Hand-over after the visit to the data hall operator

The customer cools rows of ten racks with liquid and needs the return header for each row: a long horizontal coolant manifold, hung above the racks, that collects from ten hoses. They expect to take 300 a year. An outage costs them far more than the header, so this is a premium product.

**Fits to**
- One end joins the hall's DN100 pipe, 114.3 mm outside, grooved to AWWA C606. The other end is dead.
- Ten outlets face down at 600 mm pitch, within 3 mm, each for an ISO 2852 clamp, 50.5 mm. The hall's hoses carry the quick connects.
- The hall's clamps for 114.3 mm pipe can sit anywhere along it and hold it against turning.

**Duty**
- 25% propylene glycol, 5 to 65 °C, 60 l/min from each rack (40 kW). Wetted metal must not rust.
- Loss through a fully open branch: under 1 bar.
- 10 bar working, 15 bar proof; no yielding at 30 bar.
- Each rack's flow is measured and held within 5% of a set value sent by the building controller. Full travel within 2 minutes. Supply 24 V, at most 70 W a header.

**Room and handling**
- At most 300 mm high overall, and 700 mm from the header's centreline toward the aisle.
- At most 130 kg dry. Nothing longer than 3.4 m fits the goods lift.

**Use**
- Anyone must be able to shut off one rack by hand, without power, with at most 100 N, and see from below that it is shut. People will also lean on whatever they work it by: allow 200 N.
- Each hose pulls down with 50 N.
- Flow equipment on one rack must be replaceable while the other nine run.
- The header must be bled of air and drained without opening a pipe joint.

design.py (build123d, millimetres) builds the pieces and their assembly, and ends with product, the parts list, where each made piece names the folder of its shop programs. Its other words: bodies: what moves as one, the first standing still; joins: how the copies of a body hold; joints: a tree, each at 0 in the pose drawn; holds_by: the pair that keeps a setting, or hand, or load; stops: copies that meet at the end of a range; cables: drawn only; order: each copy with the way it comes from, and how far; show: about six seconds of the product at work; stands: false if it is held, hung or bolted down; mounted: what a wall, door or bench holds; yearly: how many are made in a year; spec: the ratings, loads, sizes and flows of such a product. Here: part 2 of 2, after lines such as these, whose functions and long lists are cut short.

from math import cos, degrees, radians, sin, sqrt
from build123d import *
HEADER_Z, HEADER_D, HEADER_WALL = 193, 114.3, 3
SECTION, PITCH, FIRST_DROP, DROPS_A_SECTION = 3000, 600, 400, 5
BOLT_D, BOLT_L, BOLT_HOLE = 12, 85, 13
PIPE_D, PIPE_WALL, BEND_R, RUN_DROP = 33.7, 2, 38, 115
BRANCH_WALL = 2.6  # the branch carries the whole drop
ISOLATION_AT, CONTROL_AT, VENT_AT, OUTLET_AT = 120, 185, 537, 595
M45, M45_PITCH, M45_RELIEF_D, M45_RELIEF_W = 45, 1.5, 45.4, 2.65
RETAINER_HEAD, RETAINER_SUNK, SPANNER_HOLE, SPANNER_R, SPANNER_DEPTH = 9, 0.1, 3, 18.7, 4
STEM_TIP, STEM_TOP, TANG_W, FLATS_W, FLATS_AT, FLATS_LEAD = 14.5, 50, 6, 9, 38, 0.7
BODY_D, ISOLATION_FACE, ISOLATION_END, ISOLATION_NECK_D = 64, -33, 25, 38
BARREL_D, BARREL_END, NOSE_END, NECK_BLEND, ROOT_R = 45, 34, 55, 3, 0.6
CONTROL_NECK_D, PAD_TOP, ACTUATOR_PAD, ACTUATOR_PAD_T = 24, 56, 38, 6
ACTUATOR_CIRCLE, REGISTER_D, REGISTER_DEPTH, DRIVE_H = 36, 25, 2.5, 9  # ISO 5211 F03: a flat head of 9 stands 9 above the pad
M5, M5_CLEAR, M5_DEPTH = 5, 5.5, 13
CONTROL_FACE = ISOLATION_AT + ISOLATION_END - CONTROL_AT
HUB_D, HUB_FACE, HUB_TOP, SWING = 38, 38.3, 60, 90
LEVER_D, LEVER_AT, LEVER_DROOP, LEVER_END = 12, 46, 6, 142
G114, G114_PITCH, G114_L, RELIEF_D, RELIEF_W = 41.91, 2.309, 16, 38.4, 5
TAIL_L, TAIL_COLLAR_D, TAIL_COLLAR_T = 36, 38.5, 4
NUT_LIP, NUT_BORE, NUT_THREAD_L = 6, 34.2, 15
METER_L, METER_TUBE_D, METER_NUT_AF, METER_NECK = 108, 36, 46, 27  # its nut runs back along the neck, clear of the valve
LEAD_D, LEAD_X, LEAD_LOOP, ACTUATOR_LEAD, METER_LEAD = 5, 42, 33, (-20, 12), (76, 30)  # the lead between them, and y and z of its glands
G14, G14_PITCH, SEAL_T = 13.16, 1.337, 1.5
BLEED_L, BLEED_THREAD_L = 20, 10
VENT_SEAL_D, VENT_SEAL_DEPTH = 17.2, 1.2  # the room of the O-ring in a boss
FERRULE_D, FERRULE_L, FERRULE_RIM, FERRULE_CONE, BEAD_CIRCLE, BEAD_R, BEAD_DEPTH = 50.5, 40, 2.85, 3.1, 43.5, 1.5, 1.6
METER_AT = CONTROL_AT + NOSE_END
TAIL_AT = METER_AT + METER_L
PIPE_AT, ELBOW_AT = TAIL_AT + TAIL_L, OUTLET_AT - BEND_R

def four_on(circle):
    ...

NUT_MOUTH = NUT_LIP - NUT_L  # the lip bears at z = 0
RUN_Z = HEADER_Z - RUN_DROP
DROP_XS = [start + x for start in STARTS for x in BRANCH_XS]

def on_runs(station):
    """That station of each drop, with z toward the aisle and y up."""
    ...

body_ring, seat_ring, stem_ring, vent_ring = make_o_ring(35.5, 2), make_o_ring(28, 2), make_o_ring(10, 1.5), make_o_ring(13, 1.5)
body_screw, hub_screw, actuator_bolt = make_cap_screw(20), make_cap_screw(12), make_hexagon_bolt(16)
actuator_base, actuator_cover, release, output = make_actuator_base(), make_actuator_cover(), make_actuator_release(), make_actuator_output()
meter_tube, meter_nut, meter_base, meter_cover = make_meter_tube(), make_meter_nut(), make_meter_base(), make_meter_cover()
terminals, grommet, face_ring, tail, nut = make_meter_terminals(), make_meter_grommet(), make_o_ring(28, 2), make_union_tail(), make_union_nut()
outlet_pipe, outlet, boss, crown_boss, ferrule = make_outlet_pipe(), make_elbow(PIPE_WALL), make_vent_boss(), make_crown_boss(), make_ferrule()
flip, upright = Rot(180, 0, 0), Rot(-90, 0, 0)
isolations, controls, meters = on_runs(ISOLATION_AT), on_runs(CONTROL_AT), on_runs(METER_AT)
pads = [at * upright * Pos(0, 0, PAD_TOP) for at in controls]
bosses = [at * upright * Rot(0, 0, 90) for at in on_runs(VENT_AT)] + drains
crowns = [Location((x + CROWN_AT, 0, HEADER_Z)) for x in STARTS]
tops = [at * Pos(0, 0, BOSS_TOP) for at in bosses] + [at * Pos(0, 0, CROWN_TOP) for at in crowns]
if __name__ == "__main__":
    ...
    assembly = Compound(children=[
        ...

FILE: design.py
        *[at * output for at in pads],  # Actuator output
        *[at * Pos(x, y, -ACTUATOR_PAD_T) * flip * actuator_bolt for at in pads for x, y in four_on(ACTUATOR_CIRCLE)],  # Actuator bolt
        *[at * meter_tube for at in meters],  # Meter tube
        *[at * Pos(0, 0, TAIL_COLLAR_T) * meter_nut for at in meters],  # Meter nut

        *[at * meter_base for at in meters],  # Meter base
        *[at * meter_cover for at in meters],  # Meter cover
        *[at * terminals for at in meters],  # Meter terminals
        *[at * grommet for at in meters],  # Meter grommet
        *[at * tail for at in on_runs(TAIL_AT)],  # Union tail
        *[at * nut for at in on_runs(TAIL_AT + TAIL_COLLAR_T)],  # Union nut
        *[at * outlet_pipe for at in on_runs(PIPE_AT)],  # Outlet pipe
        *[at * outlet for at in on_runs(ELBOW_AT)],  # Outlet elbow
        *[at * boss for at in bosses],  # Vent boss
        *[at * crown_boss for at in crowns],  # Crown boss
        *[at * Pos(0, 0, -VENT_SEAL_DEPTH / 2) * vent_ring for at in tops],  # Vent O-ring
        *[Location((x, -OUTLET_AT, RUN_Z - BEND_R), (180, 0, 0)) * ferrule for x in DROP_XS],  # Ferrule
    ])


# Drop n has the isolation valve n and the control valve n + 10; a valve's second seat and stem ring are 20 further on.
DROPS = range(1, len(DROP_XS) + 1)
N, DROP_LPM = len(DROP_XS), 60
STEEL, POLISHED, SATIN = "stainless steel 316", "polished stainless steel", "stainless steel"
ORANGE, BEIGE, BLACK = "#ee7f22 plastic", "#b9b595 plastic", "black plastic"
ACTUATOR = "rotary valve actuator 24 V 2.5 W, 5 N m, 90 degrees in 90 s, self-locking, ISO 5211 F03"
METER = "ultrasonic flow meter with valve controller DN25 G1 1/4, 24 V 3 W, Cv 20, 316 and EPDM"
AISLE, BACK, ABOVE, BELOW, RIGHT, LEFT = [0, -1, 0], [0, 1, 0], [0, 0, 1], [0, 0, -1], [1, 0, 0], [-1, 0, 0]
ALONG_LEVER = [-cos(radians(LEVER_DROOP)), 0, -sin(radians(LEVER_DROOP))]


def copies(piece, numbers=DROPS, on=0):
    return [f"{piece}-{n + on}" for n in numbers]


def made(name, material, finish, *threads):
    return {name: {"folder": name.lower().replace(" ", "_"), "material": material, "finish": finish, **({"threads": list(threads)} if threads else {})}}


def bought(name, what, material, finish, grams, *threads):
    return {name: {"bought": what, "material": material, "finish": finish, "grams": grams, **({"threads": list(threads)} if threads else {})}}


def thread(male, d, pitch, start, end, x=0, y=0):
    return {"male": male, "d": d, "pitch": pitch, "from": [x, y, start], "to": [x, y, end]}


def retainer_thread(male, face):
    return thread(male, M45, M45_PITCH, face + male * RETAINER_SUNK, face + RETAINER_HEAD - (not male) * M45_RELIEF_W)


def put(names, way, travel):
    return {"put": names, "from": way, "travel": travel}


def lead(x):
    """Supply, return, demand and feedback between meter and actuator, with slack to lift the actuator off its stem."""
    start = Vector(x + LEAD_X, ACTUATOR_LEAD[0] - CONTROL_AT, RUN_Z + PAD_TOP + ACTUATOR_LEAD[1])
    end = Vector(x + LEAD_X, -METER_AT - METER_LEAD[1], RUN_Z + METER_LEAD[0])
    loop = (start + end) / 2 + Vector(LEAD_LOOP, 0, 0)
    return {"d": LEAD_D, "finish": "black rubber", "through": [["header", list(at), way] for at, way in ((start, RIGHT), (loop, AISLE), (end, LEFT))]}


def stem_set(v):
    return [f"Stem-{v}", f"Thrust washer-{v}", f"Stem O-ring-{v}", f"Stem O-ring-{v + 2 * N}"]


def valve_group(v, kind, n, inward, extras):
    """The stem goes in through the ball's room; the ball follows, shut, so that its slot passes over the tang; the retainer closes the valve."""
    parts = stem_set(v)
    return [{"group": f"stem {v}", "steps": [{"put": parts[:1]}, *[put([part], [0, 0, -inward], 40) for part in parts[1:]]]},
            {"group": f"retainer {v}", "steps": [{"put": [f"{kind} retainer-{n}"]}, *[put([f"{part}-{v}"], AISLE, 20) for part in ("Body O-ring", "Seat O-ring", "Seat")]]},
            {"group": f"valve {v}", "steps": [
                {"put": [f"{kind} body-{n}"]}, put([f"Stem bush-{v}"], [0, 0, -inward], 30), extras,
                put([f"Seat O-ring-{v + 2 * N}"], BACK, 80), put([f"Seat-{v + 2 * N}"], BACK, 80),
                {"put": [f"@stem {v}"], "path": [[0, 0, inward * (STEM_TIP + STEM_TOP) / 2], [0, 70, 0]]},
                put([f"Ball-{v}"], BACK, 80), put([f"@retainer {v}"], BACK, 50), put([f"Face O-ring-{v}"], BACK, 10)]}]


def outlet_group(n):
    return {"group": f"outlet {n}", "steps": [
        {"put": [f"Union tail-{n}"]}, put([f"Union nut-{n}"], AISLE, 60), put([f"Outlet pipe-{n}"], AISLE, 20), put([f"Vent boss-{n}"], ABOVE, 20),
        put([f"Outlet elbow-{n}"], AISLE, 20), put([f"Ferrule-{n}"], BELOW, 20), put([f"Vent boss-{n + N}"], AISLE, 20), put([f"Face O-ring-{n + 3 * N}"], BACK, 30)]}


def section_group(s):
    drops = DROPS[(s - 1) * DROPS_A_SECTION:s * DROPS_A_SECTION]
    return {"group": f"section {s}", "steps": [
        {"put": [f"Header pipe-{s}"]}, put([f"Grooved end-{2 * s - 1}"], LEFT, 20), put([f"Grooved end-{2 * s}"], RIGHT, 20),
        put([f"Crown boss-{s}"], ABOVE, 20), put(copies("Branch nozzle", drops), BELOW, 30), put(copies("Branch elbow", drops), BELOW, 30), put(copies("Inlet flange", drops), AISLE, 20)]}


def fit_screws(piece, a_drop, first, way):
    """Four screws of each drop, brought in from the sides."""
    return [{"put": [f"{piece}-{a_drop * (n - 1) + first + k}" for n in DROPS for k in pair], "path": [[22 * v for v in way], [side, 0, 0]]}
            for pair, side in (((0, 3), 40), ((1, 2), -40))]


ACTUATOR_PARTS = ("Actuator base", "Actuator cover", "Actuator release", "Actuator output")
METER_PARTS = ("Meter tube", "Meter nut", "Meter base", "Meter cover", "Meter terminals", "Meter grommet")
NUT_THREAD = thread(False, G114, G114_PITCH, NUT_MOUTH, NUT_MOUTH + NUT_THREAD_L)

product = {
    "name": "Stainless row manifold with ten metered rack drops",
    "yearly": 300,
    "pieces": {
        **made("Header pipe", STEEL, POLISHED), **made("Grooved end", STEEL, POLISHED), **made("End cap", STEEL, SATIN),
        **made("Coupling half", "ductile iron", "#a83230 paint"), **made("Coupling gasket", "rubber EPDM", "black rubber"),
        **made("Branch nozzle", STEEL, POLISHED), **made("Inlet flange", STEEL, POLISHED),
        **made("Isolation body", STEEL, POLISHED, retainer_thread(False, ISOLATION_FACE)),
        **made("Control body", STEEL, SATIN, retainer_thread(False, CONTROL_FACE), thread(True, G114, G114_PITCH, NOSE_END - G114_L, NOSE_END)),
        **made("Isolation retainer", STEEL, SATIN, retainer_thread(True, ISOLATION_FACE)),
        **made("Control retainer", STEEL, SATIN, retainer_thread(True, CONTROL_FACE)),
        **made("Ball", STEEL, POLISHED), **made("Seat", "PTFE", "white plastic"), **made("Characterising disc", "PTFE", "white plastic"),
        **made("Stem", "stainless steel 1.4462", SATIN), **made("Thrust washer", "PTFE", "white plastic"), **made("Hub", "stainless steel 304", POLISHED),
        **made("Lever", "stainless steel 304", "black paint"), **made("Grip", "TPE", "black rubber"),
        **made("Spindle driver", "stainless steel 304", SATIN), **made("Union tail", STEEL, POLISHED),
        **made("Union nut", "stainless steel 304", POLISHED, NUT_THREAD), **made("Outlet pipe", STEEL, POLISHED),
        **made("Vent boss", STEEL, POLISHED), **made("Crown boss", STEEL, POLISHED), **made("Ferrule", STEEL, POLISHED),
        **bought("Branch elbow", f"butt-weld elbow EN 10253-4, 90 degrees, 3D, {PIPE_D} x {BRANCH_WALL}, 316L, annealed", STEEL, POLISHED, 121),
        **bought("Outlet elbow", f"butt-weld elbow EN 10253-4, 90 degrees, 3D, {PIPE_D} x {PIPE_WALL}, 316L, annealed", STEEL, POLISHED, 95),
        **bought("Bleed valve", "bleed and drain valve G1/4 with swivel hose nozzle, PN40, 316 and EPDM", STEEL, SATIN, 32, thread(True, G14, G14_PITCH, -BLEED_THREAD_L, 0)),
        **bought("Stem bush", "wrapped composite bush 12 x 14 x 8, stainless strip lined with PTFE", "stainless steel strip with PTFE lining", SATIN, 2.4),
        **bought("Sealing ring", "flat sealing ring DIN 7603 14 x 18 x 1.5, copper", "copper", "copper", 1.3),
        **bought("Track bolt", "oval-neck track bolt M12 x 85, class 8.8, zinc plated", "zinc steel", "zinc steel", 90, thread(True, BOLT_D, 1.75, -BOLT_L, 35 - BOLT_L)),
        **bought("Flange nut", "flange nut M12, smooth, class 8, zinc plated, DIN 6923", "steel, class 8", "zinc steel", 22.3, thread(False, BOLT_D, 1.75, 0, 12)),
        "Body screw": {"bought": "ISO4762 M5x20", "material": "stainless steel 304", "finish": SATIN},
        "Hub screw, thread lock": {"bought": "ISO4762 M5x12", "material": "stainless steel 304", "finish": SATIN},
        "Actuator bolt": {"bought": "ISO4017 M5x16", "material": "stainless steel 304", "finish": SATIN},
        "Stop pin": {"bought": "ISO2338 6x14", "material": "stainless steel 304", "finish": SATIN},
        "Body O-ring": {"bought": "ORING 35.5x2", "material": "rubber EPDM"},
        "Seat O-ring": {"bought": "ORING 28x2", "material": "rubber EPDM"},
        "Face O-ring": {"bought": "ORING 28x2", "material": "rubber EPDM"},
        "Stem O-ring": {"bought": "ORING 10x1.5", "material": "rubber EPDM"},
        "Vent O-ring": {"bought": "ORING 13x1.5", "material": "rubber EPDM"},
        **bought("Actuator base", ACTUATOR, "aluminium A380", "#b9b595 paint", 330, *[thread(False, M5, 0.8, 0, 12, x, y) for x, y in four_on(ACTUATOR_CIRCLE)]),

        **bought("Actuator cover", ACTUATOR, "PC-ABS V0", ORANGE, 40), **bought("Actuator release", ACTUATOR, "PC-ABS V0", BLACK, 3),
        **bought("Actuator output", ACTUATOR, "steel", BLACK, 60),
        **bought("Meter tube", METER, STEEL, POLISHED, 520, thread(True, G114, G114_PITCH, METER_L - G114_L, METER_L)),
        **bought("Meter nut", METER, STEEL, POLISHED, 110, NUT_THREAD), **bought("Meter base", METER, "PC-ABS V0", BEIGE, 160),
        **bought("Meter cover", METER, "PC-ABS V0", ORANGE, 150), **bought("Meter terminals", METER, "PA6 V0", BLACK, 30),
        **bought("Meter grommet", METER, "PA6 V0", BLACK, 1),
    },
    "bodies": {
        "header": ["Header pipe-1"],
        **{f"hand ball {n}": [f"Ball-{n}", *stem_set(n), f"Hub-{n}", f"Hub screw, thread lock-{n}", f"Lever-{n}", f"Grip-{n}"] for n in DROPS},
        **{f"control ball {n}": [f"Ball-{n + N}", *stem_set(n + N), f"Spindle driver-{n}", f"Actuator output-{n}"] for n in DROPS},
    },
    "joins": [  # all welds are TIG, under an argon purge
        *[[f"Grooved end-{k}", f"Header pipe-{(k + 1) // 2}", "weld"] for k in range(1, 5)],
        *[[f"Branch nozzle-{n}", f"Header pipe-{1 + (n > DROPS_A_SECTION)}", "weld"] for n in DROPS],
        *[[f"Crown boss-{s}", f"Header pipe-{s}", "weld"] for s in (1, 2)],
        *[[f"Vent boss-{n + N}", f"Ferrule-{n}", "weld"] for n in DROPS],  # the drains
        *[[f"Stem bush-{n + on}", f"{kind} body-{n}", "press"] for n in DROPS for on, kind in ((0, "Isolation"), (N, "Control"))],
        *[[f"Stop pin-{n + on}", f"Isolation body-{n}", "press"] for n in DROPS for on in (0, N)],
        *[[f"{a}-{n}", f"{b}-{n}", how] for n in DROPS for a, b, how in (
            ("Branch elbow", "Branch nozzle", "weld"), ("Inlet flange", "Branch elbow", "weld"), ("Union tail", "Outlet pipe", "weld"),
            ("Vent boss", "Outlet pipe", "weld"), ("Outlet elbow", "Outlet pipe", "weld"), ("Ferrule", "Outlet elbow", "weld"),
            ("Lever", "Hub", "press"), ("Grip", "Lever", "press"))],  # the grip is stretched on and its ring catches
    ],

    "joints": [
        *[{"name": f"lever {n}", "type": "hinge", "on": "header", "moves": f"hand ball {n}", "at": [x, -ISOLATION_AT, RUN_Z], "axis": BELOW,
           "range": [0, SWING], "holds_by": [f"Seat-{n}", f"Ball-{n}"]} for n, x in zip(DROPS, DROP_XS)],  # both seats brake the ball
        *[{"name": f"control {n}", "type": "hinge", "on": "header", "moves": f"control ball {n}", "at": [x, -CONTROL_AT, RUN_Z], "axis": ABOVE,
           "range": [0, SWING], "holds_by": [f"Actuator base-{n}", f"Actuator output-{n}"]} for n, x in zip(DROPS, DROP_XS)],
    ],
    "stops": [{"joint": f"{joint} {n}", "at": at, "between": [f"{a}-{n}", f"{b}-{n}"]} for n in DROPS for at in (0, SWING)
              for joint, a, b in (("lever", "Hub", "Stop pin"), ("control", "Actuator output", "Actuator base"))],
    "cables": [lead(x) for x in DROP_XS],  # the hall's 24 V and network go to each meter's terminals
    "order": [
        section_group(1), section_group(2), {"put": ["@section 1"]},
        put(["Coupling gasket-1"], LEFT, 40), put(["Coupling gasket-2"], RIGHT, 40), put(["@section 2"], RIGHT, 40),
        put(["Coupling gasket-3"], RIGHT, 40), put(["End cap-1"], RIGHT, 40),
        put(copies("Coupling half", (1, 3, 5)), ABOVE, 90), put(copies("Coupling half", (2, 4, 6)), BELOW, 90),
        put(copies("Track bolt", range(1, 7)), BELOW, 90), put(copies("Flange nut", range(1, 7)), ABOVE, 25),
        put(copies("Sealing ring", (1, 2)), RIGHT, 10), put(copies("Bleed valve", (1, 2)), RIGHT, 20),
        put(copies("Vent O-ring", (1, 2), 2 * N), ABOVE, 10), put(copies("Bleed valve", (1, 2), 2 * N + 2), ABOVE, 20),  # on the crowns
        *[step for n in DROPS for step in valve_group(n, "Isolation", n, 1, put(copies("Stop pin", (n, n + N)), BELOW, 15))],
        *[step for n in DROPS for step in valve_group(n + N, "Control", n, -1, put([f"Characterising disc-{n}"], BACK, 85))],
        put([f"@valve {n}" for n in DROPS], AISLE, 20), *fit_screws("Body screw", 8, 1, BACK),
        put([f"@valve {n + N}" for n in DROPS], AISLE, 20), *fit_screws("Body screw", 8, 5, AISLE),
        *[{"group": f"handle {n}", "steps": [{"put": [f"Hub-{n}"]}, *[put([f"{part}-{n}"], ALONG_LEVER, 60) for part in ("Lever", "Grip")]]} for n in DROPS],
        put([f"@handle {n}" for n in DROPS], BELOW, 25), put(copies("Hub screw, thread lock"), BELOW, 25),
        put(copies("Spindle driver"), ABOVE, 30), *[put([f"{part}-{n}" for part in ACTUATOR_PARTS], ABOVE, 30) for n in DROPS],
        *fit_screws("Actuator bolt", 4, 1, BELOW),
        put(copies("Face O-ring", on=2 * N), AISLE, 10),
        *[put([f"{part}-{n}" for part in METER_PARTS], AISLE, 30) for n in DROPS],  # its nut swivels and is screwed on alone
        *[outlet_group(n) for n in DROPS],
        put([f"@outlet {n}" for n in DROPS], AISLE, 30),  # only the union nut turns
        put(copies("Vent O-ring"), ABOVE, 10), put(copies("Bleed valve", on=2), ABOVE, 20),
        put(copies("Vent O-ring", on=N), AISLE, 10), put(copies("Bleed valve", on=N + 2), AISLE, 20),  # the drains
    ],
    "show": [
        {"move": {f"lever {n}": SWING for n in DROPS}, "seconds": 1.5},
        {"move": {f"control {n}": SWING for n in DROPS}, "seconds": 1.5},
        {"move": {f"control {n}": 45 for n in DROPS}, "seconds": 1},
        {"move": {f"{joint} {n}": 0 for n in DROPS for joint in ("lever", "control")}, "seconds": 2},
    ],
    "spec": {
        "size": [2 * SECTION + 78, 743, 282], "grams": 113000, "volts": 24, "watts": 55, "celsius": [5, 65],
        "loop": {"of": "PG25", "lpm": DROP_LPM * N, "bar": 10},
        "flows": [{"of": "PG25", "bar": 10, "lpm": DROP_LPM, "bore": 15, "in": [x, -OUTLET_AT, RUN_Z - BEND_R - FERRULE_L + 3], "out": [10 - SECTION, 0, HEADER_Z],
                   "open": {f"lever {n}": SWING, f"control {n}": SWING}, "shut": {f"lever {n}": 0, f"control {n}": SWING}} for n, x in zip(DROPS, DROP_XS)],
        "mates": [["Grooved end-1", "AWWA C606 groove DN100"], ["Ferrule-1", "ISO 2852 clamp ferrule 50.5"]],
        "loads": [*[{"in": f"{wall}-1", "bar": 30} for wall in ("Header pipe", "Isolation body", "Control body", "Outlet pipe")],  # three times the working pressure
                  {"joint": "lever 1", "newtons": 200}, {"on": "Ferrule-1", "newtons": 50, "way": BELOW}],
    },
    "stands": False,
    "mounted": ["Header pipe-1", "Header pipe-2"],  # in the hall's pipe clamps, two a section, which also carry the drops' moment
}
